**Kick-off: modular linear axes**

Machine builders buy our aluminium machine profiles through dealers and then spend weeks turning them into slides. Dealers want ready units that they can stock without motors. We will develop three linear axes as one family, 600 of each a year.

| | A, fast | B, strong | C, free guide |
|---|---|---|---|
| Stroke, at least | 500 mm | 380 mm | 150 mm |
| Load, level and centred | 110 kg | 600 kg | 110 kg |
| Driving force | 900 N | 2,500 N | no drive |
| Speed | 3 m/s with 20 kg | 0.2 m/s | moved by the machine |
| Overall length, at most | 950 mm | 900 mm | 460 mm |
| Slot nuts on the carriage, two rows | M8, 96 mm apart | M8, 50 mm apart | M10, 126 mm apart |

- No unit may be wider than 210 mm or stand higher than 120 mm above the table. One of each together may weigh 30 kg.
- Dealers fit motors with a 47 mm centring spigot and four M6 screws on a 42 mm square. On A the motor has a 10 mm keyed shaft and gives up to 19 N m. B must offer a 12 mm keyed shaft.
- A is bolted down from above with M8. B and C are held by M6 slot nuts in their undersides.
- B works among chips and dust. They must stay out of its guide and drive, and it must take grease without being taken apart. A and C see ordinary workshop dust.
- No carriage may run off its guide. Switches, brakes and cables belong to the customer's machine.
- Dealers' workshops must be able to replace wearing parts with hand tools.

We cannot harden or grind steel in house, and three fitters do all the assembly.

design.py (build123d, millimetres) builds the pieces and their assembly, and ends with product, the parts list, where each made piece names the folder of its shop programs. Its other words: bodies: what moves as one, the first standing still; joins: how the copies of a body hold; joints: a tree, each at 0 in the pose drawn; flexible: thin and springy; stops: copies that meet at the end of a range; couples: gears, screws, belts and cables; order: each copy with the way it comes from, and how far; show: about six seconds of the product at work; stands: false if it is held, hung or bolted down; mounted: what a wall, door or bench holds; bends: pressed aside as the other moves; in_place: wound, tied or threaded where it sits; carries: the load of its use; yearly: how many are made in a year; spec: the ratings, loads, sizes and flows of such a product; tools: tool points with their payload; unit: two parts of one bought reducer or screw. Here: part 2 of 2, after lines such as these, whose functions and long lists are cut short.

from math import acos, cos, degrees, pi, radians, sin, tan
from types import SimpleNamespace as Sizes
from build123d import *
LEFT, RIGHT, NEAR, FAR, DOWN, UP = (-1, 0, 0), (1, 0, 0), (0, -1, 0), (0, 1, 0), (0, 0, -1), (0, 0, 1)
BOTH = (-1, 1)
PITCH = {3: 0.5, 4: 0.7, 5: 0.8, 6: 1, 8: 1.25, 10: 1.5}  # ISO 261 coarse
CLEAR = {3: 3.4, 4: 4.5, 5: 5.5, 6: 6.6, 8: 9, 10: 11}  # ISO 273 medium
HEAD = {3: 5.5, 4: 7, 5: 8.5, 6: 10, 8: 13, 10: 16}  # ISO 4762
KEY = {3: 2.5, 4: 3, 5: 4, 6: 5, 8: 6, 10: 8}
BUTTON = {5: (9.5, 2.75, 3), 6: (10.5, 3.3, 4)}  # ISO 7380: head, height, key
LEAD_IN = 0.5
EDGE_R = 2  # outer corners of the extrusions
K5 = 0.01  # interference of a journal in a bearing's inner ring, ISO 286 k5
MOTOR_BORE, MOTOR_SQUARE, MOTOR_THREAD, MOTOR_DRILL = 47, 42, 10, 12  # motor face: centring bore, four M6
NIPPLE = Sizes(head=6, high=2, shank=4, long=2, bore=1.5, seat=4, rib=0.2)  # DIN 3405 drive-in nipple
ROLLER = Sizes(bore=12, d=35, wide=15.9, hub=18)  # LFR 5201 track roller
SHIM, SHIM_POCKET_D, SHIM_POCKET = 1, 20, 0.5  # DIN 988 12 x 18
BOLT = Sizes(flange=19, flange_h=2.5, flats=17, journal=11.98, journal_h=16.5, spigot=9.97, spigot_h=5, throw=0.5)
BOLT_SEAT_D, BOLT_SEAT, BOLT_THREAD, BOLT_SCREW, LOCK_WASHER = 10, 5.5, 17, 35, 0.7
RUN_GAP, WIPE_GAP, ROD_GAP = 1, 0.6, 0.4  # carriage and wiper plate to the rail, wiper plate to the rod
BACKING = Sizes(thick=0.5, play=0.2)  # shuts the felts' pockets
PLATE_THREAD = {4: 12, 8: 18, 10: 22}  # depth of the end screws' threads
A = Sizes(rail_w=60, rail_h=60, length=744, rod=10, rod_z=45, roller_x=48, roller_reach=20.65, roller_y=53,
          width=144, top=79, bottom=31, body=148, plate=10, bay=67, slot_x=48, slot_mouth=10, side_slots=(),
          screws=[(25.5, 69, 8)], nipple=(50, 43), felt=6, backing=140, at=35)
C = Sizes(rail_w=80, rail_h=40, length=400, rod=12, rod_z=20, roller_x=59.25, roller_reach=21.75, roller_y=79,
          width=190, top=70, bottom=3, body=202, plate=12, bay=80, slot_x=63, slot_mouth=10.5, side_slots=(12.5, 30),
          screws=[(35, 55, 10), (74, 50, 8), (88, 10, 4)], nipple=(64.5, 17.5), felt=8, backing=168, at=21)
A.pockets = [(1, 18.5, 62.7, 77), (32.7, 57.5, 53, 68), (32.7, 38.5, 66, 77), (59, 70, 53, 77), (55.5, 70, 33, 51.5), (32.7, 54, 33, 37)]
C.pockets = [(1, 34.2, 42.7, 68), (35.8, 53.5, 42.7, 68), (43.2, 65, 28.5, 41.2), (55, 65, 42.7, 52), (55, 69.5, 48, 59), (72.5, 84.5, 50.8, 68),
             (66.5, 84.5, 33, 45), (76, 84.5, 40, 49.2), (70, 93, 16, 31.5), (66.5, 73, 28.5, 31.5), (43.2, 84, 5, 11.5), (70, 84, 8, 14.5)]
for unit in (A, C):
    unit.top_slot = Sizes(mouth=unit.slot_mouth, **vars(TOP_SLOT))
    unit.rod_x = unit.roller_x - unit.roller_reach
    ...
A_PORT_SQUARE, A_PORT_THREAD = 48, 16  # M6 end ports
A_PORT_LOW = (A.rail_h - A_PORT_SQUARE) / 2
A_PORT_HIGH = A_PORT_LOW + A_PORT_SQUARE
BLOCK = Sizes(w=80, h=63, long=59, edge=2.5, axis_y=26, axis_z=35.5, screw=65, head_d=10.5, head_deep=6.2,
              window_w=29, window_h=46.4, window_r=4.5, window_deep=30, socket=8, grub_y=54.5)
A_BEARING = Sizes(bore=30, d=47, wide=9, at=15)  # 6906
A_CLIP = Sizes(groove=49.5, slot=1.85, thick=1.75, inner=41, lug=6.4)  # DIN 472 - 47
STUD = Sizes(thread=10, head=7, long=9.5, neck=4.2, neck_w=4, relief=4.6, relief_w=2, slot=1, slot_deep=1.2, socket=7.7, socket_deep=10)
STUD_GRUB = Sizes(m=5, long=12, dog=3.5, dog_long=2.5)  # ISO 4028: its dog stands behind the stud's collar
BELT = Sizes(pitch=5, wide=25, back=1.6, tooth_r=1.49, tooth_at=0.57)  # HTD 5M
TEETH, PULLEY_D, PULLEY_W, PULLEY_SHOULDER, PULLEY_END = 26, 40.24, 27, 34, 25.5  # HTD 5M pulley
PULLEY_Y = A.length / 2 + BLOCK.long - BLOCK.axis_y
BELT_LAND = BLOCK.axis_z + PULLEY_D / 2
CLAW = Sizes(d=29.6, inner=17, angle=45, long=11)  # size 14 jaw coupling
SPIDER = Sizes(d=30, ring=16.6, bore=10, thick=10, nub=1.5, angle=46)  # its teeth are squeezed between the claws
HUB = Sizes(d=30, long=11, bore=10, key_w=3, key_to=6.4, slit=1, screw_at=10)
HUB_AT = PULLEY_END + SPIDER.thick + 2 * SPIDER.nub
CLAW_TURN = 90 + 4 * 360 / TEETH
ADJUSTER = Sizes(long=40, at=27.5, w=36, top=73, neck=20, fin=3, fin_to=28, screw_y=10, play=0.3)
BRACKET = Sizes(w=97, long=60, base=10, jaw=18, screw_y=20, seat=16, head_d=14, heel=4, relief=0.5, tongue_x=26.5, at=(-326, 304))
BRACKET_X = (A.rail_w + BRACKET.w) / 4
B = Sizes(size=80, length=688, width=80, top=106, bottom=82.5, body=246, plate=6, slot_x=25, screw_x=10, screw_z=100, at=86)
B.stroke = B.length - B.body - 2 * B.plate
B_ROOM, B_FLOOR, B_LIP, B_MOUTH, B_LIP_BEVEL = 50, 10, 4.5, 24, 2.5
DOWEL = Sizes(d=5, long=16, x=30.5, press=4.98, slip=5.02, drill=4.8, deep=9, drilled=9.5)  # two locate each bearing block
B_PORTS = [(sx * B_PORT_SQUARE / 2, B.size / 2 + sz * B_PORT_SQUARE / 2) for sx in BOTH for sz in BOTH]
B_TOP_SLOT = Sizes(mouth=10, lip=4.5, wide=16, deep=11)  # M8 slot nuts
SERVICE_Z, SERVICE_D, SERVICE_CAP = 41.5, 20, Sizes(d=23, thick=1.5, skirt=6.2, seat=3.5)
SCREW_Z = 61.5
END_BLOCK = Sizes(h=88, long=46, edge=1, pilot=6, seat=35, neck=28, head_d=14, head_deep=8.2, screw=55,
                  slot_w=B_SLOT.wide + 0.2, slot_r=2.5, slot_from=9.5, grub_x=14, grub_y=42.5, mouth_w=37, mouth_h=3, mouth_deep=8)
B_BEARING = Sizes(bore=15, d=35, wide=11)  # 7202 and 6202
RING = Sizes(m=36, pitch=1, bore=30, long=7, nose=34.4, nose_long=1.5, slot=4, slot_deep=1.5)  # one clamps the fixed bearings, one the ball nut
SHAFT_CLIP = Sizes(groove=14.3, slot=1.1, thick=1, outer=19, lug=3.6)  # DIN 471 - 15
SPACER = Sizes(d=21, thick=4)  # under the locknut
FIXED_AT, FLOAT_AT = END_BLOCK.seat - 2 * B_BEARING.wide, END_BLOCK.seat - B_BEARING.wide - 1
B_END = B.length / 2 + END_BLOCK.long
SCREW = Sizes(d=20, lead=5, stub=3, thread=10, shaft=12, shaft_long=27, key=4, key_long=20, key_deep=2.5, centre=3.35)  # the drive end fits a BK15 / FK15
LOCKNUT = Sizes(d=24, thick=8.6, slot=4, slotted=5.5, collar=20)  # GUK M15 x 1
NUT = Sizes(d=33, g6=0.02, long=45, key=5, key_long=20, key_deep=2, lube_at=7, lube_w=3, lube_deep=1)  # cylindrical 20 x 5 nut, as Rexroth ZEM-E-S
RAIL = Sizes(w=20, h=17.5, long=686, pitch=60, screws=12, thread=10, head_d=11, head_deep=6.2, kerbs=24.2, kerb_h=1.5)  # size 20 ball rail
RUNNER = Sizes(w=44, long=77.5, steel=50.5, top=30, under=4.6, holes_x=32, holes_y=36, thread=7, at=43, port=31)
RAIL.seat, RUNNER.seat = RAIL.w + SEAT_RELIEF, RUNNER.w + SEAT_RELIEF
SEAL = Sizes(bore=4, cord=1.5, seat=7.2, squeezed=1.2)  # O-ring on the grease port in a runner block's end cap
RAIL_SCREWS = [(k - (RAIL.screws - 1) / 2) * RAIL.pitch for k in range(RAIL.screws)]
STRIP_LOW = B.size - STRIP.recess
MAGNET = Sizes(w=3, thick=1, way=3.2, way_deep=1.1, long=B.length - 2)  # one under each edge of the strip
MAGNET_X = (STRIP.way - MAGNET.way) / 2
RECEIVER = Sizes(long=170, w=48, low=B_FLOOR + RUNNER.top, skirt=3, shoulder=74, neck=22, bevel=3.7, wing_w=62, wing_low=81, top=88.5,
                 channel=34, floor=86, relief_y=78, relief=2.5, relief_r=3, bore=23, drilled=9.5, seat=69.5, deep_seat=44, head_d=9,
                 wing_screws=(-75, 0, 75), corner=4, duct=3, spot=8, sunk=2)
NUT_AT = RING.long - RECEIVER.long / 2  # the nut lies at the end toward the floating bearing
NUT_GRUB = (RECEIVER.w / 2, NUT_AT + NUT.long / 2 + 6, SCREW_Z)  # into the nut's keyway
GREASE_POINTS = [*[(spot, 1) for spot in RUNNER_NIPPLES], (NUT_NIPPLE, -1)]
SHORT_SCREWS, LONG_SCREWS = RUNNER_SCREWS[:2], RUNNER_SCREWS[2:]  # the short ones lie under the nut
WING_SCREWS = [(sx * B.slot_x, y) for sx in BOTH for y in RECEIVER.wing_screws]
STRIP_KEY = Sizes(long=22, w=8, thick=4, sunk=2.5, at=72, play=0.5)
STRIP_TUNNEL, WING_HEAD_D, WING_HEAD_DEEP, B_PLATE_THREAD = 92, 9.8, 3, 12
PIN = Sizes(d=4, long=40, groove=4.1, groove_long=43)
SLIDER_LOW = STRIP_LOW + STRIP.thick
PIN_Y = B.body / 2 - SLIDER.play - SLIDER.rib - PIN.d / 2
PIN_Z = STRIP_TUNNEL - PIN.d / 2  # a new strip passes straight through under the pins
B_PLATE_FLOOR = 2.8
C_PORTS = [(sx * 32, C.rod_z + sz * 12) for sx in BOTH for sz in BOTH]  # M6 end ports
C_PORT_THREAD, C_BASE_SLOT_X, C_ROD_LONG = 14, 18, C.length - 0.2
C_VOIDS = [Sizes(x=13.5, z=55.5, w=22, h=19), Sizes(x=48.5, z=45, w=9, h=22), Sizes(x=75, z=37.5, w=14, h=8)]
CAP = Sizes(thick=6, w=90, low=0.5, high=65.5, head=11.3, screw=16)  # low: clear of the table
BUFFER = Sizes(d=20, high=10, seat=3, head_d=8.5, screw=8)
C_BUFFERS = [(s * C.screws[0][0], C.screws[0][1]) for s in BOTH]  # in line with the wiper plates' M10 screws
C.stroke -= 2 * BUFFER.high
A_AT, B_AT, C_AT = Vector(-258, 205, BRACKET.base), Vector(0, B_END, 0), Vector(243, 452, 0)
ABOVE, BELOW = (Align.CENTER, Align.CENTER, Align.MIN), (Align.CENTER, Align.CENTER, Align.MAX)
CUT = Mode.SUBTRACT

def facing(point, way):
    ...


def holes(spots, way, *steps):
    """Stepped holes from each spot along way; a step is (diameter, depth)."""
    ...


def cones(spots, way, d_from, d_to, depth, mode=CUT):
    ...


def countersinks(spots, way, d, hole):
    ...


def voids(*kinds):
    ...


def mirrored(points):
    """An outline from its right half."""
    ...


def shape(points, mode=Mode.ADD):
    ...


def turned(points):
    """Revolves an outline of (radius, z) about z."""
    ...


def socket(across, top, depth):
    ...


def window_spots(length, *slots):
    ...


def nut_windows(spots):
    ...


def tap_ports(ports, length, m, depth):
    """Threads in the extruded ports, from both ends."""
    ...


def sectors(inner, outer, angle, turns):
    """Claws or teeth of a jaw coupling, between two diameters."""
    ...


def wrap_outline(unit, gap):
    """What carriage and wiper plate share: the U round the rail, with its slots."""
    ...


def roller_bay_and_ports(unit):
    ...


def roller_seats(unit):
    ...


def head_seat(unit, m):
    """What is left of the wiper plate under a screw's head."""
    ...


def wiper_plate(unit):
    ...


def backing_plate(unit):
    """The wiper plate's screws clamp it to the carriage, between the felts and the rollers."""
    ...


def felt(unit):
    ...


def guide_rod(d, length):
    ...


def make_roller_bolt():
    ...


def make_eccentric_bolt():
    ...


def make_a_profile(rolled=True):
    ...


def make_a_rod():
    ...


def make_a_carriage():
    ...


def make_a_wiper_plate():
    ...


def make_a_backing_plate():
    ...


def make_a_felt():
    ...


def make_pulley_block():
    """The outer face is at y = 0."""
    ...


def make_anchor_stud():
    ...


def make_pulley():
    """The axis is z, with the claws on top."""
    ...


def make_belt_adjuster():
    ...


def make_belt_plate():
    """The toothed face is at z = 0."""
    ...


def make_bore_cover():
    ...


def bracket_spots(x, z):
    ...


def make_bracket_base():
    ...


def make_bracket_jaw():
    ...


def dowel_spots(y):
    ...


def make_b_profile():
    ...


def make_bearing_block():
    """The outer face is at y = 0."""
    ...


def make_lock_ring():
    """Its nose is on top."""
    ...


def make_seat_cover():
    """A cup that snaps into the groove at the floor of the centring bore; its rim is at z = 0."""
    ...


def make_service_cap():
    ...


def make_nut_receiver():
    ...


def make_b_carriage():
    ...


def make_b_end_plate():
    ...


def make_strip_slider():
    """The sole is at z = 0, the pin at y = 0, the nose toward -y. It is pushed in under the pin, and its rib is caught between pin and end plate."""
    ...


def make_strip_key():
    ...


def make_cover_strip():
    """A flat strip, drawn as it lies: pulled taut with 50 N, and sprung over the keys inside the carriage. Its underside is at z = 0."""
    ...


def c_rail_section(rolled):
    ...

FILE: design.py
C_WINDOWS = window_spots(C.length, -C_BASE_SLOT_X, C_BASE_SLOT_X)


def make_c_rail(rolled=True):
    with BuildPart() as rail:
        extrude(c_rail_section(rolled), C.length / 2, both=True)
        tap_ports(C_PORTS, C.length, 6, C_PORT_THREAD)
        nut_windows(C_WINDOWS)
    return rail.part


def make_c_rod():
    return guide_rod(C.rod, C_ROD_LONG)


def c_carriage_section():
    with BuildSketch(Plane.XZ) as section:
        add(wrap_outline(C, RUN_GAP))
        roller_bay_and_ports(C)
        voids(*C_VOIDS)
    return section.sketch


def make_c_carriage():
    with BuildPart() as carriage:
        extrude(c_carriage_section(), C.body / 2, both=True)
        for x, z, m in C.ports:
            tap_ports([(x, z)], C.body, m, PLATE_THREAD[m])
        roller_seats(C)
    return carriage.part


def make_c_wiper_plate():
    return wiper_plate(C)


def make_c_backing_plate():
    return backing_plate(C)


def make_c_felt():
    return felt(C)


def make_rail_cap():
    """A plate tall enough to stand in the way of the carriage's aluminium. Its back is at z = 0."""
    with BuildPart() as cap:
        with Locations((0, CAP.low, 0)):
            Box(CAP.w, CAP.high, CAP.thick, align=(Align.CENTER, Align.MIN, Align.MIN))
        chamfer(cap.edges().filter_by(Axis.Z), EDGE_R)
        spots = [(x, z, CAP.thick) for x, z in C_PORTS]
        holes(spots, DOWN, (CLEAR[6], CAP.thick))
        countersinks(spots, DOWN, CAP.head, CLEAR[6])
        holes([(x, z, 0) for x, z in C_BUFFERS], UP, (4, CAP.thick))
    return cap.part


# ================================================================ bought parts
def shank(m, length, top=0):
    tip = min(0.6, 0.12 * m)
    return [(0, -length), (m / 2 - tip, -length), (m / 2, tip - length), (m / 2, top)]


def make_cap_screw(m, length):
    with BuildPart() as screw:
        turned([*shank(m, length), (HEAD[m] / 2, 0), (HEAD[m] / 2, 0.9 * m), (HEAD[m] / 2 - 0.1 * m, m), (0, m)])
        socket(KEY[m], m, 0.55 * m)
    return screw.part


def make_button_screw(m, length):
    d, high, key = BUTTON[m]
    with BuildPart() as screw:
        with BuildSketch(Plane.XZ):
            with BuildLine():
                Polyline((0.22 * d, high), (0, high), *shank(m, length), (d / 2, 0), (d / 2, 0.15 * high))
                RadiusArc((0.22 * d, high), (d / 2, 0.15 * high), 0.6 * d)
            make_face()
        revolve(axis=Axis.Z)
        socket(key, high, 0.6 * high)
    return screw.part


def make_countersunk_screw(m, length, head, cross=False):
    with BuildPart() as screw:
        turned([*shank(m, length, (m - head) / 2), (head / 2, 0), (0, 0)])
        if cross:
            with BuildSketch():
                for turn in (0, 90):
                    Rectangle(m, 1.3, rotation=turn)
            extrude(amount=-2, mode=CUT)
        else:
            socket(KEY[m] - 0.5, 0, 0.44 * m)
    return screw.part


def make_set_screw(m, length):
    with BuildPart() as screw:
        turned([*shank(m, length), (0, 0)])
        socket(m / 2, 0, 0.39 * length)
    return screw.part


def make_dog_point_screw():
    g = STUD_GRUB
    with BuildPart() as screw:
        neck = g.dog_long - g.long
        turned([(0, -g.long), (g.dog / 2, -g.long), (g.dog / 2, neck), (g.m / 2, neck + (g.m - g.dog) / 2), (g.m / 2, 0), (0, 0)])
        socket(g.m / 2, 0, 3)
    return screw.part


def make_buffer():
    """It stands on z = 0, with its screw's head sunk in the rubber."""
    with BuildPart() as buffer:
        Cylinder(BUFFER.d / 2, BUFFER.high, align=ABOVE)
        holes([(0, 0, BUFFER.high)], DOWN, (BUFFER.head_d, BUFFER.high - BUFFER.seat), (CLEAR[4], BUFFER.high))
    return buffer.part


def make_seal():
    with BuildPart() as seal:
        Torus((SEAL.bore + SEAL.cord) / 2, SEAL.cord / 2)
    return seal.part


def make_magnet_strip():
    with BuildPart() as magnet:
        Box(MAGNET.w, MAGNET.long, MAGNET.thick, align=ABOVE)
    return magnet.part


def make_ring(bore, d, thick):
    with BuildPart() as ring:
        Cylinder(d / 2, thick, align=ABOVE)
        Hole(bore / 2)
    return ring.part


def make_lock_washer():
    with BuildPart() as washer:
        with BuildSketch():
            Circle(5.5)
            Circle(3.2, mode=CUT)
            with PolarLocations(5.5, 12):
                Rectangle(2.4, 0.5, mode=CUT)
        extrude(amount=LOCK_WASHER)
    return washer.part


def make_pin(sizes):
    with BuildPart() as pin:
        Cylinder(sizes.d / 2, sizes.long, align=ABOVE)
        chamfer(pin.edges().filter_by(GeomType.CIRCLE), sizes.d / 10)
    return pin.part


def race(bearing):
    return bearing.bore + 0.32 * (bearing.d - bearing.bore)


def make_inner_ring(bearing):
    return make_ring(bearing.bore, race(bearing), bearing.wide)


def make_outer_ring(bearing):
    """With its balls and seals."""
    r0, r1, r2, w = race(bearing) / 2 + 0.05, bearing.d / 2 - 0.11 * (bearing.d - bearing.bore), bearing.d / 2, bearing.wide
    with BuildPart() as ring:
        turned([(r0, 0.3), (r1, 0.3), (r1, 0), (r2, 0), (r2, w), (r1, w), (r1, w - 0.3), (r0, w - 0.3)])
    return ring.part


def make_roller_tyre(unit):
    with BuildPart() as tyre:
        with Locations((0, 0, ROLLER.wide / 2)):
            Cylinder(ROLLER.d / 2, ROLLER.wide - 0.6)
            Torus(unit.roller_reach + 0.1, unit.rod / 2 + 0.1, mode=CUT)
        Hole(ROLLER.hub / 2 + 0.05, 2 * ROLLER.wide)
    return tyre.part


def make_circlip(clip):
    """DIN 472 for a bore, or DIN 471 for a shaft, as it lies in its groove."""
    in_bore = hasattr(clip, "inner")
    outer, inner = (clip.groove, clip.inner) if in_bore else (clip.outer, clip.groove)
    eye = clip.lug / 2 - 0.3
    eye_at = clip.groove / 2 + (eye - clip.lug if in_bore else clip.lug - eye)
    with BuildPart() as ring:
        with BuildSketch():
            Circle(outer / 2)
            Circle(inner / 2, mode=CUT)
            with PolarLocations(eye_at, 2, -18, 36, endpoint=True):
                Circle(eye)
                Circle(eye / 2, mode=CUT)
            with Locations((outer / 2, 0)):
                Rectangle(outer / 2, inner / 6, mode=CUT)
        extrude(amount=clip.thick)
    return ring.part


def make_nipple():
    n = NIPPLE
    with BuildPart() as nipple:
        barbs = [point for z in (-n.long, -n.long / 2) for point in ((n.shank / 2 - n.rib, z), (n.shank / 2, z + n.long / 4), (n.shank / 2, z + n.long / 2))]
        turned([(n.bore / 2, -n.long), *barbs, (n.head / 2, 0),
                (n.head / 2, n.high - 0.5), (n.head / 2 - 0.5, n.high), (n.bore, n.high), (n.bore / 2, n.high / 2)])
    return nipple.part


def make_spider():
    with BuildPart() as spider:
        turns = range(CLAW.angle, 360, 2 * CLAW.angle)
        Cylinder(SPIDER.ring / 2, SPIDER.thick, align=ABOVE)
        extrude(sectors(SPIDER.bore + 2, SPIDER.d, SPIDER.angle, turns), SPIDER.thick, dir=UP)
        with Locations((0, 0, SPIDER.thick / 2)):
            with PolarLocations(SPIDER.d / 2 - 3, len(turns), CLAW.angle):
                Cylinder(1.5, SPIDER.thick + 2 * SPIDER.nub)
        Hole(SPIDER.bore / 2)
    return spider.part


def make_coupling_hub():
    """Clamp hub with keyway; the claws hang below z = 0."""
    with BuildPart() as hub:
        Cylinder(HUB.d / 2, HUB.long, align=ABOVE)
        chamfer(hub.edges().sort_by(Axis.Z)[-1], LEAD_IN)
        extrude(sectors(CLAW.inner, HUB.d, CLAW.angle, (90, 270)), CLAW.long, dir=DOWN)
        with BuildSketch():
            Circle(HUB.bore / 2)
            Rectangle(HUB.key_to, HUB.key_w, align=(Align.MIN, Align.CENTER))  # DIN 6885
            Rectangle(HUB.d, HUB.slit, align=(Align.MAX, Align.CENTER))
        extrude(amount=HUB.long, mode=CUT)
        holes([(-HUB.screw_at, 3.5, HUB.long / 2)], FAR, (HEAD[3] + 0.5, HUB.d))
        holes([(-HUB.screw_at, 0, HUB.long / 2)], FAR, (CLEAR[3], HUB.d))
        holes([(-HUB.screw_at, 0, HUB.long / 2)], NEAR, (3, HUB.d))
    return hub.part


def make_belt():
    """Its origin is midway between the pulleys."""
    r, run = PULLEY_D / 2, round(2 * PULLEY_Y / BELT.pitch)
    at = r - BELT.tooth_at
    teeth = [(k * BELT.pitch - PULLEY_Y, s * at) for s in BOTH for k in range(run + 1)]
    teeth += [(s * (PULLEY_Y + at * sin(2 * pi * k / TEETH)), at * cos(2 * pi * k / TEETH)) for s in BOTH for k in range(1, TEETH // 2)]
    with BuildPart() as belt:
        with BuildSketch(Plane.YZ):
            SlotCenterToCenter(2 * PULLEY_Y, 2 * (r + BELT.back))
            SlotCenterToCenter(2 * PULLEY_Y, 2 * r, mode=CUT)
            with Locations(*teeth):
                Circle(BELT.tooth_r)
        extrude(amount=BELT.wide / 2, both=True)
        holes([(0, A.at + end * ADJUSTER.at + s * ADJUSTER.screw_y, 0) for end in BOTH for s in BOTH], UP, (4.2, PULLEY_D))
    return belt.part


SCREW_THREAD_AT = B_END - FIXED_AT + SPACER.thick
SHAFT_AT = SCREW_THREAD_AT + SCREW.thread
KEY_AT = SHAFT_AT + SCREW.shaft_long / 2


def make_ball_screw():
    """The axis is z, with the drive shaft on top."""
    j, r, clip, shaft = B_BEARING.bore / 2, SCREW.d / 2, FLOAT_AT - B_END, SCREW.shaft / 2
    tail, tip = clip - SCREW.stub, SHAFT_AT + SCREW.shaft_long
    with BuildPart() as screw:
        turned([(0, tail), (j - LEAD_IN, tail), (j, tail + LEAD_IN), (j, clip - SHAFT_CLIP.slot), (SHAFT_CLIP.groove / 2, clip - SHAFT_CLIP.slot),
                (SHAFT_CLIP.groove / 2, clip), (j + K5 / 2, clip), (j + K5 / 2, clip + B_BEARING.wide), (r, clip + B_BEARING.wide), (r, B_END - END_BLOCK.seat),
                (j, B_END - END_BLOCK.seat), (j, SHAFT_AT - LEAD_IN), (j - LEAD_IN, SHAFT_AT), (shaft, SHAFT_AT), (shaft, tip - LEAD_IN), (shaft - LEAD_IN, tip), (0, tip)])
        cones([(0, 0, tip)], DOWN, SCREW.centre, 0, SCREW.centre * cos(radians(30)))  # DIN 332 centre
        with BuildSketch(Plane.YZ.offset(shaft - SCREW.key_deep)):  # DIN 6885, P9
            with Locations((0, KEY_AT)):
                SlotOverall(SCREW.key_long, SCREW.key - 0.03, rotation=90)
        extrude(amount=SCREW.key, mode=CUT)
    return screw.part


def make_shaft_key():
    with BuildPart() as key:
        with BuildSketch():
            SlotOverall(SCREW.key_long, SCREW.key, rotation=90)
        extrude(amount=SCREW.key)
    return key.part


def make_locknut():
    with BuildPart() as nut:
        with BuildSketch():
            Circle(LOCKNUT.d / 2)
            with PolarLocations(LOCKNUT.d / 2, 4):
                Rectangle(LOCKNUT.slot, LOCKNUT.slot, mode=CUT)
        extrude(amount=LOCKNUT.slotted)
        Cylinder(LOCKNUT.collar / 2 - 0.2, LOCKNUT.thick, align=ABOVE)  # holds the nylon ring
        Hole(B_BEARING.bore / 2)
    return nut.part


def make_ball_nut():
    """It stands on z = 0, with its keyway toward +x. A hole leads from its grease groove to the balls."""
    bore, r, lube = SCREW.d / 2 + 0.1, (NUT.d - NUT.g6) / 2, NUT.long - NUT.lube_at
    with BuildPart() as nut:
        turned([(bore, 0), (r - LEAD_IN, 0), (r, LEAD_IN), (r, lube - NUT.lube_w / 2), (r - NUT.lube_deep, lube - NUT.lube_w / 2), (r - NUT.lube_deep, lube + NUT.lube_w / 2),
                (r, lube + NUT.lube_w / 2), (r, NUT.long - LEAD_IN), (r - LEAD_IN, NUT.long), (bore, NUT.long)])
        holes([(-r, 0, lube)], RIGHT, (2, r))
        with BuildSketch(Plane.YZ.offset(NUT.d / 2)):
            with Locations((0, NUT.long / 2)):
                SlotOverall(NUT.key_long, NUT.key + 0.05, rotation=90)
        extrude(amount=-NUT.key_deep, mode=CUT)
    return nut.part


def rail_outline(play=0):
    x, h = RAIL.w / 2 + play, RAIL.h + play
    return mirrored([(x, 0), (x, 6), (x - 2.5, 8.5), (x - 2.5, 11), (x, 13.5), (x, h - 1.5), (x - 1.5, h)])


def make_ball_rail():
    with BuildPart() as rail:
        with BuildSketch(Plane.XZ):
            shape(rail_outline())
        extrude(amount=RAIL.long / 2, both=True)
        holes([(0, y, 0) for y in RAIL_SCREWS], UP, (6, RAIL.thread))
    return rail.part


def runner_holes():
    return [(sx * RUNNER.holes_x / 2, sy * RUNNER.holes_y / 2, RUNNER.top) for sx in BOTH for sy in BOTH]


def make_runner_block():
    with BuildPart() as block:
        with Locations((0, 0, RUNNER.under)):
            Box(RUNNER.w, RUNNER.steel, RUNNER.top - RUNNER.under, align=ABOVE)
            Box(RUNNER.w - 1, RUNNER.long, RUNNER.top - RUNNER.under - 0.5, align=ABOVE)
        with BuildSketch(Plane.XZ):
            shape(rail_outline(0.03))
        extrude(amount=RUNNER.long, both=True, mode=CUT)
        holes(runner_holes(), DOWN, (5, RUNNER.thread))
        holes([(0, -RUNNER.port, RUNNER.top)], DOWN, (SEAL.seat, SEAL.squeezed), (RECEIVER.duct, RUNNER.top - RAIL.h))  # grease port
    return block.part


# ================================================================ assembly
ENDS = [Rot(0, 0, 0), Rot(0, 0, 180)]  # near end, far end
ALONG = Location(Plane((0, 0, 0), x_dir=RIGHT, z_dir=FAR))
a_frame, b_frame, c_frame = Pos(A_AT), Pos(B_AT), Pos(C_AT)
a_slide, b_slide, c_slide = a_frame * Pos(0, A.at, 0), b_frame * Pos(0, B.at, 0), c_frame * Pos(0, C.at, 0)


def at_ends(frame, length):
    """The places of a near and a far end piece; the near one looks toward -y."""
    return [frame * turn * Pos(0, -length / 2, 0) for turn in ENDS]


def upright(places):
    return [place * Location(Plane.XZ) for place in places]


def roller_places(unit, slide, throw=BOLT.throw):
    """Under each roller's inner ring: the two fixed ones on the left, then the two adjustable ones."""
    return [slide * Pos(x, y - throw * (x > 0), unit.rod_z - ROLLER.wide / 2) for x, y in unit.rollers]


def felt_places(unit, plates):
    return [plate * Location(Plane((s * unit.rod_x, (s - 1) * unit.felt / 2 - BACKING.thick, unit.rod_z), x_dir=(s, 0, 0), z_dir=(0, -s, 0))) for plate in plates for s in BOTH]


def plate_screw_places(unit, plates, m):
    return [plate * facing((x, -head_seat(unit, m), z), NEAR) for plate in plates for x, z, size in unit.ports if size == m]


def nipple_places(unit, plates):
    return [plate * facing((s * unit.nipple[0], -unit.plate, unit.nipple[1]), NEAR) for plate in plates for s in BOTH]


a_plates, b_plates, c_plates = at_ends(a_slide, A.body), at_ends(b_slide, B.body), at_ends(c_slide, C.body)
a_blocks, b_blocks, c_caps = at_ends(a_frame, A.length + 2 * BLOCK.long), at_ends(b_frame, 2 * B_END), at_ends(c_frame, C.length)
a_rollers, c_rollers = roller_places(A, a_slide), roller_places(C, c_slide)
bolt_axes = roller_places(A, a_slide, 0) + roller_places(C, c_slide, 0)
claw_way = (0, cos(radians(CLAW_TURN)), sin(radians(CLAW_TURN)))
pulleys = [block * Location(Plane((0, BLOCK.axis_y, BLOCK.axis_z), x_dir=claw_way, z_dir=RIGHT)) for block in a_blocks]
pulley_sides = [block * facing((0, BLOCK.axis_y, BLOCK.axis_z), (s, 0, 0)) for block in a_blocks for s in BOTH]
adjusters = [a_slide * Pos(0, s * ADJUSTER.at, 0) for s in BOTH]
brackets = [a_frame * Pos(0, y, 0) for y in BRACKET.at]
jaws = [bracket * turn for bracket in brackets for turn in ENDS]
screw_axis = b_frame * Pos(0, 0, SCREW_Z) * ALONG
sliders = at_ends(b_slide, 2 * PIN_Y)
buffers = [cap * facing((x, 0, z), FAR) for x, z in C_BUFFERS for cap in c_caps]
runners = [b_slide * turn * Pos(0, RUNNER.at, B_FLOOR) for turn in ENDS[::-1]]

if __name__ == "__main__":
    pulley_block, pulley, bearing_block = make_pulley_block(), make_pulley(), make_bearing_block()
    a_wiper, c_wiper, b_plate, rail_cap = make_a_wiper_plate(), make_c_wiper_plate(), make_b_end_plate(), make_rail_cap()
    nipple, roller_ring = make_nipple(), make_ring(ROLLER.bore, ROLLER.hub, ROLLER.wide)
    fixed_bolt, eccentric_bolt = make_roller_bolt(), make_eccentric_bolt()
    b_inner, b_outer = make_inner_ring(B_BEARING), make_outer_ring(B_BEARING)
    plate_screw, lock_ring = make_cap_screw(8, 16), make_lock_ring()

    def copies(piece, places):
        return [place * piece for place in places]

    assembly = Compound(children=[
        a_frame * make_a_profile(),  # A profile-1
        *copies(make_a_rod(), [a_frame * Pos(s * A.rod_x, 0, A.rod_z) * ALONG for s in BOTH]),  # A rod
        *copies(make_anchor_stud(), [b * facing((s * A_PORT_SQUARE / 2, BLOCK.long, A_PORT_HIGH), NEAR) for b in a_blocks for s in BOTH]),  # Anchor stud
        *copies(pulley_block, a_blocks),  # Pulley block
        *copies(make_cap_screw(6, BLOCK.screw), [b * facing((s * A_PORT_SQUARE / 2, BLOCK.head_deep, A_PORT_LOW), NEAR) for b in a_blocks for s in BOTH]),  # Pulley block screw
        *copies(make_set_screw(5, 6), [b * facing((s * (A.rod_x + A.rod / 2 + 6), BLOCK.grub_y, A.rod_z), (s, 0, 0)) for b in a_blocks for s in BOTH]),  # Rod grub
        *copies(make_dog_point_screw(), [b * facing((s * ((A_PORT_SQUARE + STUD.neck) / 2 + STUD_GRUB.long), BLOCK.grub_y, A_PORT_HIGH), (s, 0, 0)) for b in a_blocks for s in BOTH]),  # Stud grub
        *copies(pulley, pulleys),  # Pulley
        *copies(make_inner_ring(A_BEARING), [side * Pos(0, 0, A_BEARING.at) for side in pulley_sides]),  # Pulley bearing inner
        *copies(make_outer_ring(A_BEARING), [side * Pos(0, 0, A_BEARING.at) for side in pulley_sides]),  # Pulley bearing outer
        *copies(make_circlip(A_CLIP), [side * Pos(0, 0, A_BEARING.at + A_BEARING.wide) for side in pulley_sides]),  # Pulley circlip
        *copies(make_bore_cover(), [pulley_sides[k] * Pos(0, 0, BLOCK.w / 2) for k in (0, 2, 3)]),  # Bore cover
        pulleys[0] * Pos(0, 0, PULLEY_END + SPIDER.nub) * make_spider(),  # Spider-1
        pulleys[0] * Pos(0, 0, HUB_AT) * make_coupling_hub(),  # Coupling hub-1
        pulleys[0] * facing((-HUB.screw_at, 3.5, HUB_AT + HUB.long / 2), FAR) * make_cap_screw(3, 10),  # Hub screw-1
        a_frame * Pos(0, 0, BLOCK.axis_z) * make_belt(),  # Belt-1
        a_slide * make_a_carriage(),  # A carriage-1
        *copies(make_belt_adjuster(), adjusters),  # Belt adjuster
        *copies(make_belt_plate(), [a * Pos(0, 0, BELT_LAND) for a in adjusters]),  # Belt plate
        *copies(make_countersunk_screw(4, 25, 8.96), [a * Pos(0, s * ADJUSTER.screw_y, ADJUSTER.top) for a in adjusters for s in BOTH]),  # Belt screw
        *copies(make_set_screw(8, 10), [end * facing((x, -10, z), NEAR) for end in at_ends(a_slide, 2 * ADJUSTER.at + ADJUSTER.long) for x, z, m in A.ports]),  # Tension grub
        *copies(a_wiper, upright(a_plates)),  # A wiper plate
        *copies(make_a_backing_plate(), upright(a_plates)),  # A backing plate
        *copies(make_a_felt(), felt_places(A, a_plates)),  # A felt
        *copies(plate_screw, plate_screw_places(A, a_plates, 8)),  # A plate screw
        *copies(make_roller_tyre(A), a_rollers),  # A roller
        *copies(roller_ring, a_rollers),  # A roller hub
        *copies(make_bracket_base(), brackets),  # Bracket base
        *copies(make_bracket_jaw(), jaws),  # Bracket jaw
        *copies(make_cap_screw(8, 25), [jaw * Pos(spot) for jaw in jaws for spot in bracket_spots(BRACKET_X, BRACKET.seat)]),  # Bracket screw
        c_frame * make_c_rail(),  # C rail-1
        *copies(make_c_rod(), [c_frame * Pos(s * C.rod_x, 0, C.rod_z) * ALONG for s in BOTH]),  # C rod
        *copies(make_buffer(), buffers),  # Buffer
        *copies(make_cap_screw(4, BUFFER.screw), [place * Pos(0, 0, BUFFER.seat) for place in buffers]),  # Buffer screw
        *copies(rail_cap, upright(c_caps)),  # Rail cap
        *copies(make_countersunk_screw(6, CAP.screw, CAP.head, cross=True), [cap * facing((x, -CAP.thick, z), NEAR) for cap in c_caps for x, z in C_PORTS]),  # Rail cap screw
        c_slide * make_c_carriage(),  # C carriage-1
        *copies(c_wiper, upright(c_plates)),  # C wiper plate
        *copies(make_c_backing_plate(), upright(c_plates)),  # C backing plate
        *copies(make_c_felt(), felt_places(C, c_plates)),  # C felt
        *copies(make_cap_screw(10, 20), plate_screw_places(C, c_plates, 10)),  # C plate screw M10
        *copies(plate_screw, plate_screw_places(C, c_plates, 8)),  # C plate screw M8
        *copies(make_cap_screw(4, 12), plate_screw_places(C, c_plates, 4)),  # C plate screw M4
        *copies(make_roller_tyre(C), c_rollers),  # C roller
        *copies(roller_ring, c_rollers),  # C roller hub
        *copies(nipple, nipple_places(A, a_plates) + nipple_places(C, c_plates)),  # Oil nipple
        *copies(fixed_bolt, a_rollers[:2] + c_rollers[:2]),  # Roller bolt
        *copies(eccentric_bolt, [place * Rot(0, 0, 90) for place in a_rollers[2:] + c_rollers[2:]]),  # Eccentric bolt
        *copies(make_ring(ROLLER.bore, ROLLER.hub, SHIM), [place * Pos(0, 0, ROLLER.wide) for place in a_rollers + c_rollers]),  # Shim
        *copies(make_lock_washer(), [place * facing((0, 0, -BOLT.flange_h), DOWN) for place in bolt_axes]),  # Lock washer
        *copies(make_button_screw(6, BOLT_SCREW), [place * facing((0, 0, -BOLT.flange_h - LOCK_WASHER), DOWN) for place in bolt_axes]),  # Clamp screw
        b_frame * make_b_profile(),  # B profile-1
        *copies(make_magnet_strip(), [b_frame * Pos(s * MAGNET_X, 0, STRIP_LOW - MAGNET.way_deep) for s in BOTH]),  # Magnet strip
        *copies(make_pin(DOWEL), [b * facing(spot, NEAR) for b in b_blocks for spot in dowel_spots(END_BLOCK.long + DOWEL.deep)]),  # Block dowel
        b_frame * Pos(0, 0, B_FLOOR) * make_ball_rail(),  # Ball rail-1
        *copies(make_cap_screw(6, 12), [b_frame * facing((0, y, RAIL.head_deep), DOWN) for y in RAIL_SCREWS]),  # Rail screw
        *copies(make_runner_block(), runners),  # Runner block
        *copies(make_seal(), [runner * Pos(0, -RUNNER.port, RUNNER.top - SEAL.squeezed / 2) for runner in runners]),  # Port seal
        b_slide * make_nut_receiver(),  # Nut receiver-1
        *copies(make_cap_screw(5, 35), [b_slide * Pos(x, y, RECEIVER.seat) for x, y in LONG_SCREWS]),  # Runner screw
        *copies(make_cap_screw(5, 10), [b_slide * Pos(x, y, RECEIVER.deep_seat) for x, y in SHORT_SCREWS]),  # Short runner screw
        *copies(nipple, [b_slide * facing((x - side * RECEIVER.sunk, y, z), (side, 0, 0)) for (x, y, z), side in GREASE_POINTS]),  # Grease nipple
        screw_axis * make_ball_screw(),  # Ball screw-1
        screw_axis * Pos(0, 0, B.at + NUT_AT) * make_ball_nut(),  # Ball nut-1
        screw_axis * Pos(0, 0, B.at + NUT_AT - RING.long) * lock_ring,  # Lock ring-1
        b_slide * facing((NUT.d / 2 - NUT.key_deep + 8, *NUT_GRUB[1:]), RIGHT) * make_set_screw(NUT.key, 8),  # Nut grub-1
        *copies(bearing_block, b_blocks),  # Bearing block
        *copies(make_cap_screw(8, END_BLOCK.screw), [b * facing((x, END_BLOCK.head_deep, z), NEAR) for b in b_blocks for x, z in B_PORTS]),  # Bearing block screw
        screw_axis * Pos(0, 0, FLOAT_AT - B_END) * b_inner,  # Floating bearing inner-1
        screw_axis * Pos(0, 0, FLOAT_AT - B_END) * b_outer,  # Floating bearing outer-1
        screw_axis * Pos(0, 0, FLOAT_AT - B_END - SHAFT_CLIP.thick) * make_circlip(SHAFT_CLIP),  # Shaft circlip-1
        *copies(b_inner, [screw_axis * Pos(0, 0, B_END - END_BLOCK.seat + k * B_BEARING.wide) for k in range(2)]),  # Fixed bearing inner
        *copies(b_outer, [screw_axis * Pos(0, 0, B_END - END_BLOCK.seat + k * B_BEARING.wide) for k in range(2)]),  # Fixed bearing outer
        b_blocks[1] * facing((0, FIXED_AT - RING.long, SCREW_Z), FAR) * lock_ring,  # Lock ring-2
        screw_axis * Pos(0, 0, B_END - FIXED_AT) * make_ring(B_BEARING.bore + 0.1, SPACER.d, SPACER.thick),  # Bearing spacer-1
        screw_axis * Pos(0, 0, SCREW_THREAD_AT) * make_locknut(),  # Locknut-1
        screw_axis * Location(Plane((SCREW.shaft / 2 - SCREW.key_deep, 0, KEY_AT), x_dir=FAR, z_dir=RIGHT)) * make_shaft_key(),  # Shaft key-1
        b_blocks[0] * facing((0, END_BLOCK.pilot, SCREW_Z), NEAR) * make_seat_cover(),  # Seat cover-1
        *copies(make_service_cap(), [b_frame * turn * facing((B.size / 2, 0, SERVICE_Z), RIGHT) for turn in ENDS]),  # Service cap
        *copies(make_strip_key(), [b_slide * Pos(0, s * STRIP_KEY.at, RECEIVER.floor - STRIP_KEY.sunk) for s in BOTH]),  # Strip key
        b_frame * Pos(0, 0, STRIP_LOW) * make_cover_strip(),  # Cover strip-1
        *copies(make_set_screw(4, 8), [b * Pos(s * END_BLOCK.grub_x, END_BLOCK.grub_y, SLIDER_LOW + 8) for b in b_blocks for s in BOTH]),  # Strip grub
        *copies(make_strip_slider(), [end * Pos(0, 0, SLIDER_LOW) for end in sliders]),  # Strip slider
        *copies(make_pin(PIN), [end * facing((-PIN.long / 2, 0, PIN_Z), RIGHT) for end in sliders]),  # Slider pin
        b_slide * make_b_carriage(),  # B carriage-1
        *copies(make_button_screw(5, 10), [b_slide * Pos(x, y, B.top - B_TOP_SLOT.deep - WING_HEAD_DEEP) for x, y in WING_SCREWS]),  # Carriage screw
        *copies(b_plate, upright(b_plates)),  # B end plate
        *copies(make_button_screw(5, 12), [p * facing((s * B.screw_x, -B_PLATE_FLOOR, B.screw_z), NEAR) for p in b_plates for s in BOTH]),  # B plate screw
    ])


# ================================================================ product
def some(name, *numbers):
    return [f"{name}-{n}" for n in numbers]


def first(name, count):
    return some(name, *range(1, count + 1))


def made(name, material, finish, **more):
    return {name: {"folder": name.lower().replace(" ", "_"), "material": material, "finish": finish, **more}}


def thread(male, d, pitch, start, end):
    return {"male": male, "d": d, "pitch": pitch, "from": list(start), "to": list(end)}


def put(names, way=None, travel=30):
    return {"put": names, "from": list(way), "travel": travel} if way else {"put": names}


def from_both(name, count, ways, travel=30, start=1):
    """The first half of a piece's copies from one way, the second from the other."""
    return [put(some(name, *range(start + k * count // 2, start + (k + 1) * count // 2)), way, travel) for k, way in enumerate(ways)]


def from_sides(name, travel=30):
    """Four copies in the pulley blocks' side faces."""
    return [put(some(name, 1, 4), LEFT, travel), put(some(name, 2, 3), RIGHT, travel)]


def guide_copies(u, k):
    """What rides on the carriage of A (k = 0) or C (k = 1)."""
    four, two = range(4 * k + 1, 4 * k + 5), (2 * k + 1, 2 * k + 2)
    return [f"{u} carriage-1", *first(f"{u} wiper plate", 2), *first(f"{u} backing plate", 2), *first(f"{u} felt", 4), *first(f"{u} roller hub", 4),
            *some("Oil nipple", *four), *some("Roller bolt", *two), *some("Eccentric bolt", *two), *some("Shim", *four), *some("Lock washer", *four), *some("Clamp screw", *four)]


def carriage_steps(u, k):
    four, two = range(4 * k + 1, 4 * k + 5), (2 * k + 1, 2 * k + 2)
    return [put([f"{u} carriage-1"]), put(some("Shim", *four), DOWN, 40), put(first(f"{u} roller hub", 4) + first(f"{u} roller", 4), DOWN, 40),
            put(some("Roller bolt", *two) + some("Eccentric bolt", *two), DOWN, 40), put(some("Lock washer", *four), DOWN), put(some("Clamp screw", *four), DOWN, 50)]


def wiper_steps(u, k, travel):
    steps = []
    for end, (out, back) in enumerate([(NEAR, FAR), (FAR, NEAR)]):
        group = f"{u} wiper {end + 1}"
        steps += [{"group": group, "steps": [put(some(f"{u} wiper plate", end + 1)), put(some("Oil nipple", 4 * k + 2 * end + 1, 4 * k + 2 * end + 2), out, 10),
                                             put(some(f"{u} felt", 2 * end + 1, 2 * end + 2), back, 15), put(some(f"{u} backing plate", end + 1), back, 10)]},
                  put([f"@{group}"], out, travel)]
    return steps

def pulley_steps(n):
    """Block n gets its pulley, bearings and circlips on the bench."""
    ways = [LEFT, RIGHT] if n == 1 else [RIGHT, LEFT]
    steps = [put(some("Pulley block", n)), put(some("Pulley", n), ways[1], 80)]
    for k, way in enumerate(ways, 2 * n - 1):
        steps += [put(some("Pulley bearing inner", k) + some("Pulley bearing outer", k), way, 40), put(some("Pulley circlip", k), way, 30)]
    return [{"group": f"pulley head {n}", "steps": steps}, put([f"@pulley head {n}"], NEAR if n == 1 else FAR)]


def slide(name, unit, origin, moves):
    return {"name": name, "type": "slide", "on": "frame", "moves": moves, "at": origin + Vector(0, unit.at, unit.top), "axis": FAR,
            "range": [-unit.stroke / 2 - unit.at, unit.stroke / 2 - unit.at]}


def stops(name, unit, plate, end_piece):
    return [{"joint": name, "at": s * unit.stroke / 2 - unit.at, "between": [f"{plate}-{n}", f"{end_piece}-{n}"]} for n, s in zip((1, 2), BOTH)]


PROFILE, BLOCK_ALLOY, PLATE_PLASTIC = "aluminium 6063-T6", "aluminium 6061-T6", "PA6-GF30"
SILVER, BLACK, BLACK_PLASTIC = "#d4d3ce anodised", "#1d1c21 anodised", "#1b1a1a plastic"
BALL_SCREW, BALL_RAIL = "rolled ball screw 20x5 with cylindrical nut 33x45, ends machined", "linear guide rail size 20, tapped from below, with runner blocks"
ROLLER_UNITS = [(u, n, place) for u, places in (("A", a_rollers), ("C", c_rollers)) for n, place in enumerate(places, 1)]
ENDWISE = (NEAR, FAR)

# The units are sold without motors, switches or cables: there is no electric circuit.
product = {
    "name": "Modular linear axes: belt axis, ball-screw axis and roller guide",
    "yearly": 600,
    "pieces": {
        **made("A profile", PROFILE, SILVER, set=True), **made("A carriage", PROFILE, SILVER),
        **made("B profile", PROFILE, SILVER), **made("B carriage", PROFILE, SILVER),
        **made("C rail", PROFILE, SILVER, set=True), **made("C carriage", PROFILE, SILVER),
        **made("A rod", "hardened shaft steel", "polished steel"), **made("C rod", "hardened shaft steel", "polished steel"),
        **made("Pulley block", BLOCK_ALLOY, BLACK), **made("Pulley", "steel C45", "blackened steel"),
        **made("Bearing block", BLOCK_ALLOY, BLACK, threads=[thread(False, RING.m, RING.pitch, (0, END_BLOCK.pilot, SCREW_Z), (0, FIXED_AT, SCREW_Z))]),
        **made("Nut receiver", BLOCK_ALLOY, "aluminium", threads=[thread(False, RING.m, RING.pitch, (0, -RECEIVER.long / 2, SCREW_Z), (0, NUT_AT, SCREW_Z))]),
        **made("Lock ring", "structural steel S355", "blackened steel", threads=[thread(True, RING.m, RING.pitch, (0, 0, 0), (0, 0, RING.long - RING.nose_long))]),
        **made("Bracket base", BLOCK_ALLOY, BLACK), **made("Bracket jaw", PROFILE, BLACK),
        **made("Belt adjuster", PROFILE, "aluminium"), **made("Belt plate", BLOCK_ALLOY, "aluminium"),
        **made("Anchor stud", "free-cutting steel 11SMnPb30", "blackened steel", threads=[thread(True, 6, 1, (0, 0, -STUD.relief_w), (0, 0, -STUD.thread))]),
        **made("Roller bolt", "alloy steel 42CrMo4", "blackened steel"), **made("Eccentric bolt", "alloy steel 42CrMo4", "blackened steel"),
        **made("A wiper plate", PLATE_PLASTIC, BLACK_PLASTIC), **made("C wiper plate", PLATE_PLASTIC, BLACK_PLASTIC),
        **made("B end plate", PLATE_PLASTIC, BLACK_PLASTIC), **made("Rail cap", BLOCK_ALLOY, BLACK),
        **made("Bore cover", "PP", BLACK_PLASTIC), **made("Seat cover", "PP", BLACK_PLASTIC), **made("Service cap", "PP", BLACK_PLASTIC),
        **made("Strip slider", "acetal (POM)", "white plastic"), **made("Strip key", "acetal (POM)", "white plastic"),
        **made("A felt", "felt", "felt"), **made("C felt", "felt", "felt"),
        **made("A backing plate", "stainless steel 304", "stainless steel"), **made("C backing plate", "stainless steel 304", "stainless steel"),
        **made("Cover strip", "stainless spring steel 301", "stainless steel", flexible=True),  # rolled hard, it is magnetic
        "Magnet strip": {"bought": "self-adhesive magnetic tape 3 x 1, by the metre", "material": "rubber", "finish": "black rubber", "grams": 7},
        "Belt": {"bought": "timing belt HTD 5M, 25 wide, polyurethane with steel cords, by the metre", "material": "TPU", "finish": "#2b2927 plastic", "grams": 215},
        "Spider": {"bought": "jaw coupling spider size 14, 98 Shore A", "material": "TPU", "finish": "#e03a1a plastic", "grams": 5},
        "Coupling hub": {"bought": "jaw coupling clamp hub size 14, bore 10 with keyway", "material": "aluminium", "finish": "aluminium", "grams": 22,
                         "threads": [thread(False, 3, 0.5, (-HUB.screw_at, -HUB.slit / 2, HUB.long / 2), (-HUB.screw_at, -10, HUB.long / 2))]},
        **{f"Pulley bearing {ring}": {"bought": "ball bearing 6906-2RS 30x47x9", "finish": "steel", "grams": g} for ring, g in (("inner", 16), ("outer", 33))},
        **{f"Fixed bearing {ring}": {"bought": "angular contact ball bearing 7202-B-2RS 15x35x11, matched pair, back to back", "finish": "steel", "grams": g} for ring, g in (("inner", 15), ("outer", 31))},
        **{f"Floating bearing {ring}": {"bought": "BEARING 6202"} for ring in ("inner", "outer")},
        **{f"{u} roller{ring}": {"bought": f"track roller bearing LFR 5201-{unit.rod}", "finish": "steel", "grams": g}
           for u, unit in (("A", A), ("C", C)) for ring, g in ((" hub", 17), ("", 58))},
        "Pulley circlip": {"bought": "circlip DIN 472 47x1.75", "material": "spring steel", "finish": "steel", "flexible": True},
        "Shaft circlip": {"bought": "circlip DIN 471 15x1", "material": "spring steel", "finish": "blackened steel", "flexible": True},
        "Ball screw": {"bought": BALL_SCREW, "material": "steel", "finish": "steel", "grams": 1700,  # its thread starts under the spacer, so that the locknut clamps
                       "threads": [thread(True, B_BEARING.bore, 1, (0, 0, SCREW_THREAD_AT - 1), (0, 0, SHAFT_AT))]},
        "Ball nut": {"bought": BALL_SCREW, "material": "steel", "finish": "steel", "grams": 160},
        "Locknut": {"bought": "slotted locknut GUK M15x1 with nylon ring", "material": "steel", "finish": "zinc steel",
                    "threads": [thread(False, B_BEARING.bore, 1, (0, 0, 0), (0, 0, LOCKNUT.thick))]},
        "Shaft key": {"bought": "parallel key DIN 6885 A 4x4x20", "material": "steel", "finish": "steel"},
        "Ball rail": {"bought": BALL_RAIL, "material": "steel", "finish": "steel", "grams": 1600, "threads": [thread(False, 6, 1, (0, y, 0), (0, y, RAIL.thread)) for y in RAIL_SCREWS]},
        "Runner block": {"bought": BALL_RAIL, "material": "steel", "finish": "steel", "grams": 300,
                         "threads": [thread(False, 5, 0.8, (x, y, z), (x, y, z - RUNNER.thread)) for x, y, z in runner_holes()]},
        **{name: {"bought": "drive-in lubricating nipple DIN 3405, barbed 4 mm shank", "material": "steel", "finish": "zinc steel"} for name in ("Oil nipple", "Grease nipple")},
        "Shim": {"bought": "shim washer DIN 988 12x18x1", "material": "steel", "finish": "steel"},
        "Buffer": {"bought": "rubber buffer 20x10 with steel washer inside, for an M4 screw", "material": "rubber", "finish": "black rubber", "grams": 4},
        "Bearing spacer": {"bought": "ground spacer ring 15x21x4", "material": "steel", "finish": "steel"},
        "Port seal": {"bought": "ORING 4x1.5", "material": "rubber NBR"}, "Block dowel": {"bought": "ISO2338 5x16"},
        "Lock washer": {"bought": "serrated lock washer DIN 6798 A 6.4", "material": "steel", "finish": "zinc steel"},
        "Rail cap screw": {"bought": "countersunk cross-recess screw ISO 7046 M6x16", "material": "steel", "finish": "zinc steel", "threads": [thread(True, 6, 1, (0, 0, -3), (0, 0, -CAP.screw))]},
        **{name: {"bought": size, "finish": "zinc steel"} for name, size in {
            "Pulley block screw": "ISO4762 M6x65", "Rod grub": "ISO4026 M5x6", "Hub screw": "ISO4762 M3x10", "Belt screw": "ISO10642 M4x25",
            "Tension grub": "ISO4026 M8x10", "A plate screw": "ISO4762 M8x16", "Bracket screw": "ISO4762 M8x25", "C plate screw M10": "ISO4762 M10x20",
            "C plate screw M8": "ISO4762 M8x16", "C plate screw M4": "ISO4762 M4x12", "Buffer screw": "ISO4762 M4x8", "Clamp screw": "ISO7380 M6x35", "Rail screw": "ISO4762 M6x12",
            "Runner screw": "ISO4762 M5x35", "Short runner screw": "ISO4762 M5x10", "Nut grub": "ISO4026 M5x8", "Bearing block screw": "ISO4762 M8x55",
            "Carriage screw": "ISO7380 M5x10", "B plate screw": "ISO7380 M5x12"}.items()},
        "Stud grub": {"bought": "dog-point set screw DIN 915 M5x12", "material": "steel", "finish": "blackened steel",
                      "threads": [thread(True, STUD_GRUB.m, PITCH[STUD_GRUB.m], (0, 0, 0), (0, 0, STUD_GRUB.dog_long - STUD_GRUB.long))]},
        "Strip grub": {"bought": "ISO4026 M4x8", "finish": "blackened steel"},
        "Slider pin": {"bought": "hardened dowel pin ISO 8734 4x40", "material": "steel", "finish": "steel"},
    },
    "bodies": {
        "frame": ["B profile-1"],
        "A carriage": [*guide_copies("A", 0), *first("A plate screw", 4), *first("Belt adjuster", 2), *first("Belt plate", 2), *first("Belt screw", 4), *first("Tension grub", 4)],
        "drive pulley": ["Pulley-1", *some("Pulley bearing inner", 1, 2), "Spider-1", "Coupling hub-1", "Hub screw-1"],
        "idler pulley": ["Pulley-2", *some("Pulley bearing inner", 3, 4)],
        "B carriage": ["B carriage-1", "Nut receiver-1", "Ball nut-1", "Lock ring-1", "Nut grub-1", *first("Runner block", 2), *first("Port seal", 2),
                       *first("Runner screw", 6), *first("Short runner screw", 2), *first("Grease nipple", 3),
                       *first("Strip key", 2), *first("Strip slider", 2), *first("Slider pin", 2), *first("Carriage screw", 6), *first("B end plate", 2), *first("B plate screw", 4)],
        "screw": ["Ball screw-1", "Floating bearing inner-1", "Shaft circlip-1", *first("Fixed bearing inner", 2), "Bearing spacer-1", "Locknut-1", "Shaft key-1"],
        "C carriage": [*guide_copies("C", 1), *first("C plate screw M10", 4), *first("C plate screw M8", 4), *first("C plate screw M4", 4)],
        **{f"{u} roller {n}": [f"{u} roller-{n}"] for u, n, place in ROLLER_UNITS},
    },
    # Lock rings, grub screws, belt screws, plate screws and the screws of B's carriage, runner blocks and rail go in with threadlocker.
    "joins": [
        *[[rod, profile, "crimp"] for u, profile in (("A", "A profile-1"), ("C", "C rail-1")) for rod in first(f"{u} rod", 2)],
        *[[name, "B profile-1", "press"] for name in first("Block dowel", 4)], *[[name, "B profile-1", "glue"] for name in first("Magnet strip", 2)],
        *[[name, "B carriage-1", "glue"] for name in first("Slider pin", 2)],
        *[[f"Oil nipple-{4 * k + n + 1}", f"{u} wiper plate-{n // 2 + 1}", "press"] for k, u in enumerate("AC") for n in range(4)],
        *[[name, "Nut receiver-1", "press"] for name in first("Grease nipple", 3)],
        *[[f"Pulley bearing inner-{n + 1}", f"Pulley-{n // 2 + 1}", "press"] for n in range(4)],
        *[[f"Pulley circlip-{n + 1}", f"Pulley block-{n // 2 + 1}", "snap"] for n in range(4)],
        *[[f"Bore cover-{n}", f"Pulley block-{min(n, 2)}", "snap"] for n in (1, 2, 3)],
        ["Spider-1", "Pulley-1", "press"], ["Coupling hub-1", "Spider-1", "press"],
        ["Seat cover-1", "Bearing block-1", "snap"], *[[name, "B profile-1", "snap"] for name in first("Service cap", 2)], ["Shaft key-1", "Ball screw-1", "press"],
        ["Floating bearing inner-1", "Ball screw-1", "press"], ["Shaft circlip-1", "Ball screw-1", "snap"],
    ],
    "joints": [
        slide("A slide", A, A_AT, "A carriage"), slide("B slide", B, B_AT, "B carriage"), slide("C slide", C, C_AT, "C carriage"),
        *[{"name": name, "type": "hinge", "on": "frame", "moves": name, "at": place.position, "axis": RIGHT} for name, place in zip(("drive pulley", "idler pulley"), pulleys)],
        {"name": "screw", "type": "hinge", "on": "frame", "moves": "screw", "at": screw_axis.position, "axis": FAR},
        *[{"name": f"{u} roller {n}", "type": "hinge", "on": f"{u} carriage", "moves": f"{u} roller {n}", "at": place.position, "axis": UP} for u, n, place in ROLLER_UNITS],
    ],
    "stops": [*stops("A slide", A, "A wiper plate", "Pulley block"), *stops("B slide", B, "B end plate", "Bearing block"), *stops("C slide", C, "C wiper plate", "Buffer")],
    "couples": [
        {"follows": "drive pulley", "drive": "A slide", "ratio": -360 / (TEETH * BELT.pitch), "between": ["Pulley-1", "Belt plate-1"], "belt": "Belt-1"},
        {"follows": "idler pulley", "drive": "drive pulley", "between": ["Pulley-2", "Pulley-1"], "belt": "Belt-1"},
        {"follows": "screw", "drive": "B slide", "ratio": -360 / SCREW.lead, "between": ["Ball screw-1", "Ball nut-1"], "unit": True},
        *[{"follows": f"{u} roller {n}", "drive": f"{u} slide", "between": [f"{u} roller-{n}", f"{u} rod-{(n + 1) // 2}"], "friction": True} for u, n, place in ROLLER_UNITS],
    ],
    # The strip's hump travels with the carriage. Only keys and sliders touch it; the receiver lifts it through its keys
    "bends": [["Cover strip-1", name] for name in (*first("Strip key", 2), *first("Strip slider", 2), "Nut receiver-1")],
    "order": [
        put(["B profile-1"]), put(first("Magnet strip", 2), UP, 10), *from_both("Block dowel", 4, ENDWISE, 20),
        # Runner blocks and rail are held against their seats' left flanks as their screws are tightened, the rail by way of the receiver's wings.
        {"group": "B guide", "steps": [
            put(["Ball rail-1", *first("Runner block", 2)]), put(first("Port seal", 2), UP, 10), put(["Nut receiver-1"], UP),
            put(first("Runner screw", 6) + first("Short runner screw", 2), UP, 60), put(first("Grease nipple", 2), RIGHT, 10), put(["Grease nipple-3"], LEFT, 10),
            put(["Ball screw-1", "Ball nut-1"], NEAR, 2 * B_END), put(["Nut grub-1"], RIGHT, 15), put(["Lock ring-1"], NEAR, B.length), put(first("Strip key", 2), UP, 10)]},
        put(["@B guide"], FAR, 2 * B_END), put(first("Rail screw", RAIL.screws), DOWN),
        put(["Bearing block-2"], FAR, 90), put(some("Bearing block screw", 5, 6, 7, 8), FAR, 70),
        *[put([f"Fixed bearing inner-{n}", f"Fixed bearing outer-{n}"], FAR, 80) for n in (1, 2)],
        put(["Bearing spacer-1"], FAR, 60), put(["Locknut-1"], FAR, 60), put(["Lock ring-2"], FAR, 60), put(["Shaft key-1"], RIGHT, 10),
        {"put": ["Cover strip-1"], "path": [[0, -10, 0], [0, 0, 40]]},
        put(["Bearing block-1"], NEAR, 60), put(first("Bearing block screw", 4), NEAR, 70),
        put(["Floating bearing inner-1", "Floating bearing outer-1"], NEAR, 40), put(["Shaft circlip-1"], NEAR), put(["Seat cover-1"], NEAR, 10),
        {"group": "B carriage", "steps": [put(["B carriage-1"]), put(first("Slider pin", 2), DOWN, 15)]},
        put(["@B carriage"], UP), put(first("Carriage screw", 6), UP), *from_both("Strip slider", 2, ENDWISE, 20),
        *from_both("B end plate", 2, ENDWISE, 15), *from_both("B plate screw", 4, ENDWISE, 20), put(first("Strip grub", 4), UP, 15),
        *from_both("Service cap", 2, (RIGHT, LEFT), 10),

        {"group": "A guide", "steps": [put(["A profile-1"]), *from_both("A rod", 2, (LEFT, RIGHT), 15)]},
        put(first("Bracket base", 2), UP), put(["@A guide"], UP),
        *[{"put": some("Bracket jaw", *numbers), "path": [[0, 0, 1], [s * 20, 0, 0]]} for s, numbers in ((1, (1, 3)), (-1, (2, 4)))],
        put(first("Bracket screw", 8), UP), *from_both("Anchor stud", 4, ENDWISE),
        {"group": "A carriage", "steps": carriage_steps("A", 0)}, put(["@A carriage"], FAR, A.length),
        *[step for n, way in enumerate(ENDWISE, 1) for step in (
            {"group": f"belt clamp {n}", "steps": [put(some("Belt adjuster", n)), put(some("Belt plate", n), DOWN), put(some("Belt screw", 2 * n - 1, 2 * n), UP)]},
            put([f"@belt clamp {n}"], way, A.length))],
        *from_both("Tension grub", 4, ENDWISE, 40), *wiper_steps("A", 0, A.length), *from_both("A plate screw", 4, ENDWISE),
        *pulley_steps(1), *pulley_steps(2), *from_both("Pulley block screw", 4, ENDWISE, 80), *from_sides("Rod grub"), *from_sides("Stud grub"),
        {"put": ["Belt-1"], "in_place": "threaded"},
        put(some("Bore cover", 1, 3), LEFT, 15), put(["Bore cover-2"], RIGHT, 15), put(["Spider-1"], RIGHT),
        {"group": "hub", "steps": [put(["Coupling hub-1"]), put(["Hub screw-1"], (0, -claw_way[2], claw_way[1]), 20)]}, put(["@hub"], RIGHT),

        put(["C rail-1"], UP), *from_both("C rod", 2, (LEFT, RIGHT), 15),
        {"group": "C carriage", "steps": carriage_steps("C", 1)}, put(["@C carriage"], FAR, C.length), *wiper_steps("C", 1, C.length),
        *[step for m in (10, 8, 4) for step in from_both(f"C plate screw M{m}", 4, ENDWISE)],
        *[step for n, way in enumerate(ENDWISE, 1) for step in (
            {"group": f"C cap {n}", "steps": [put(some("Rail cap", n)), put(some("Buffer", n, n + 2), ENDWISE[2 - n], 15),
                                              put(some("Buffer screw", n, n + 2), ENDWISE[2 - n], 20)]},
            put([f"@C cap {n}"], way))],
        *from_both("Rail cap screw", 8, ENDWISE),
    ],
    "show": [
        {"move": {"A slide": -300, "B slide": -120, "C slide": -90}, "seconds": 1.6},
        {"move": {"A slide": 240, "B slide": -280, "C slide": 50}, "seconds": 2.2},
        {"move": {"A slide": 0, "B slide": 0, "C slide": 0}, "seconds": 2.2},
    ],
    # Each payload is what the guide bears lying level. B pushes 2500 N, and C has no drive. A's belt pulls 900 N, or 19 N m at the pulley:
    # the maker's size 14 coupling passes that when starting and braking (25 N m at most), and 12.5 N m, or 600 N, steadily.
    "tools": [{"on": f"{u} carriage-1", "at": origin + Vector(0, unit.at, unit.top), "payload_kg": kg}
              for u, unit, origin, kg in (("A", A, A_AT, 110), ("B", B, B_AT, 600), ("C", C, C_AT, 110))],
    "carries": [{"on": [f"{u} carriage-1"], "newtons": load} for u, load in (("A", 1100), ("B", 6050), ("C", 1100))],
    "stands": False, "mounted": ["B profile-1", *first("Bracket base", 2), "C rail-1"],
    "spec": {
        "grams": 26100,
        "loads": [{"joint": "A slide", "newtons": 900}, {"joint": "drive pulley", "newton_metres": 19}, {"joint": "B slide", "newtons": 2500}],
        "mates": [["Pulley block-1", f"holes {MOTOR_SQUARE}"], ["Bearing block-2", f"holes {MOTOR_SQUARE}"]],
    },
}
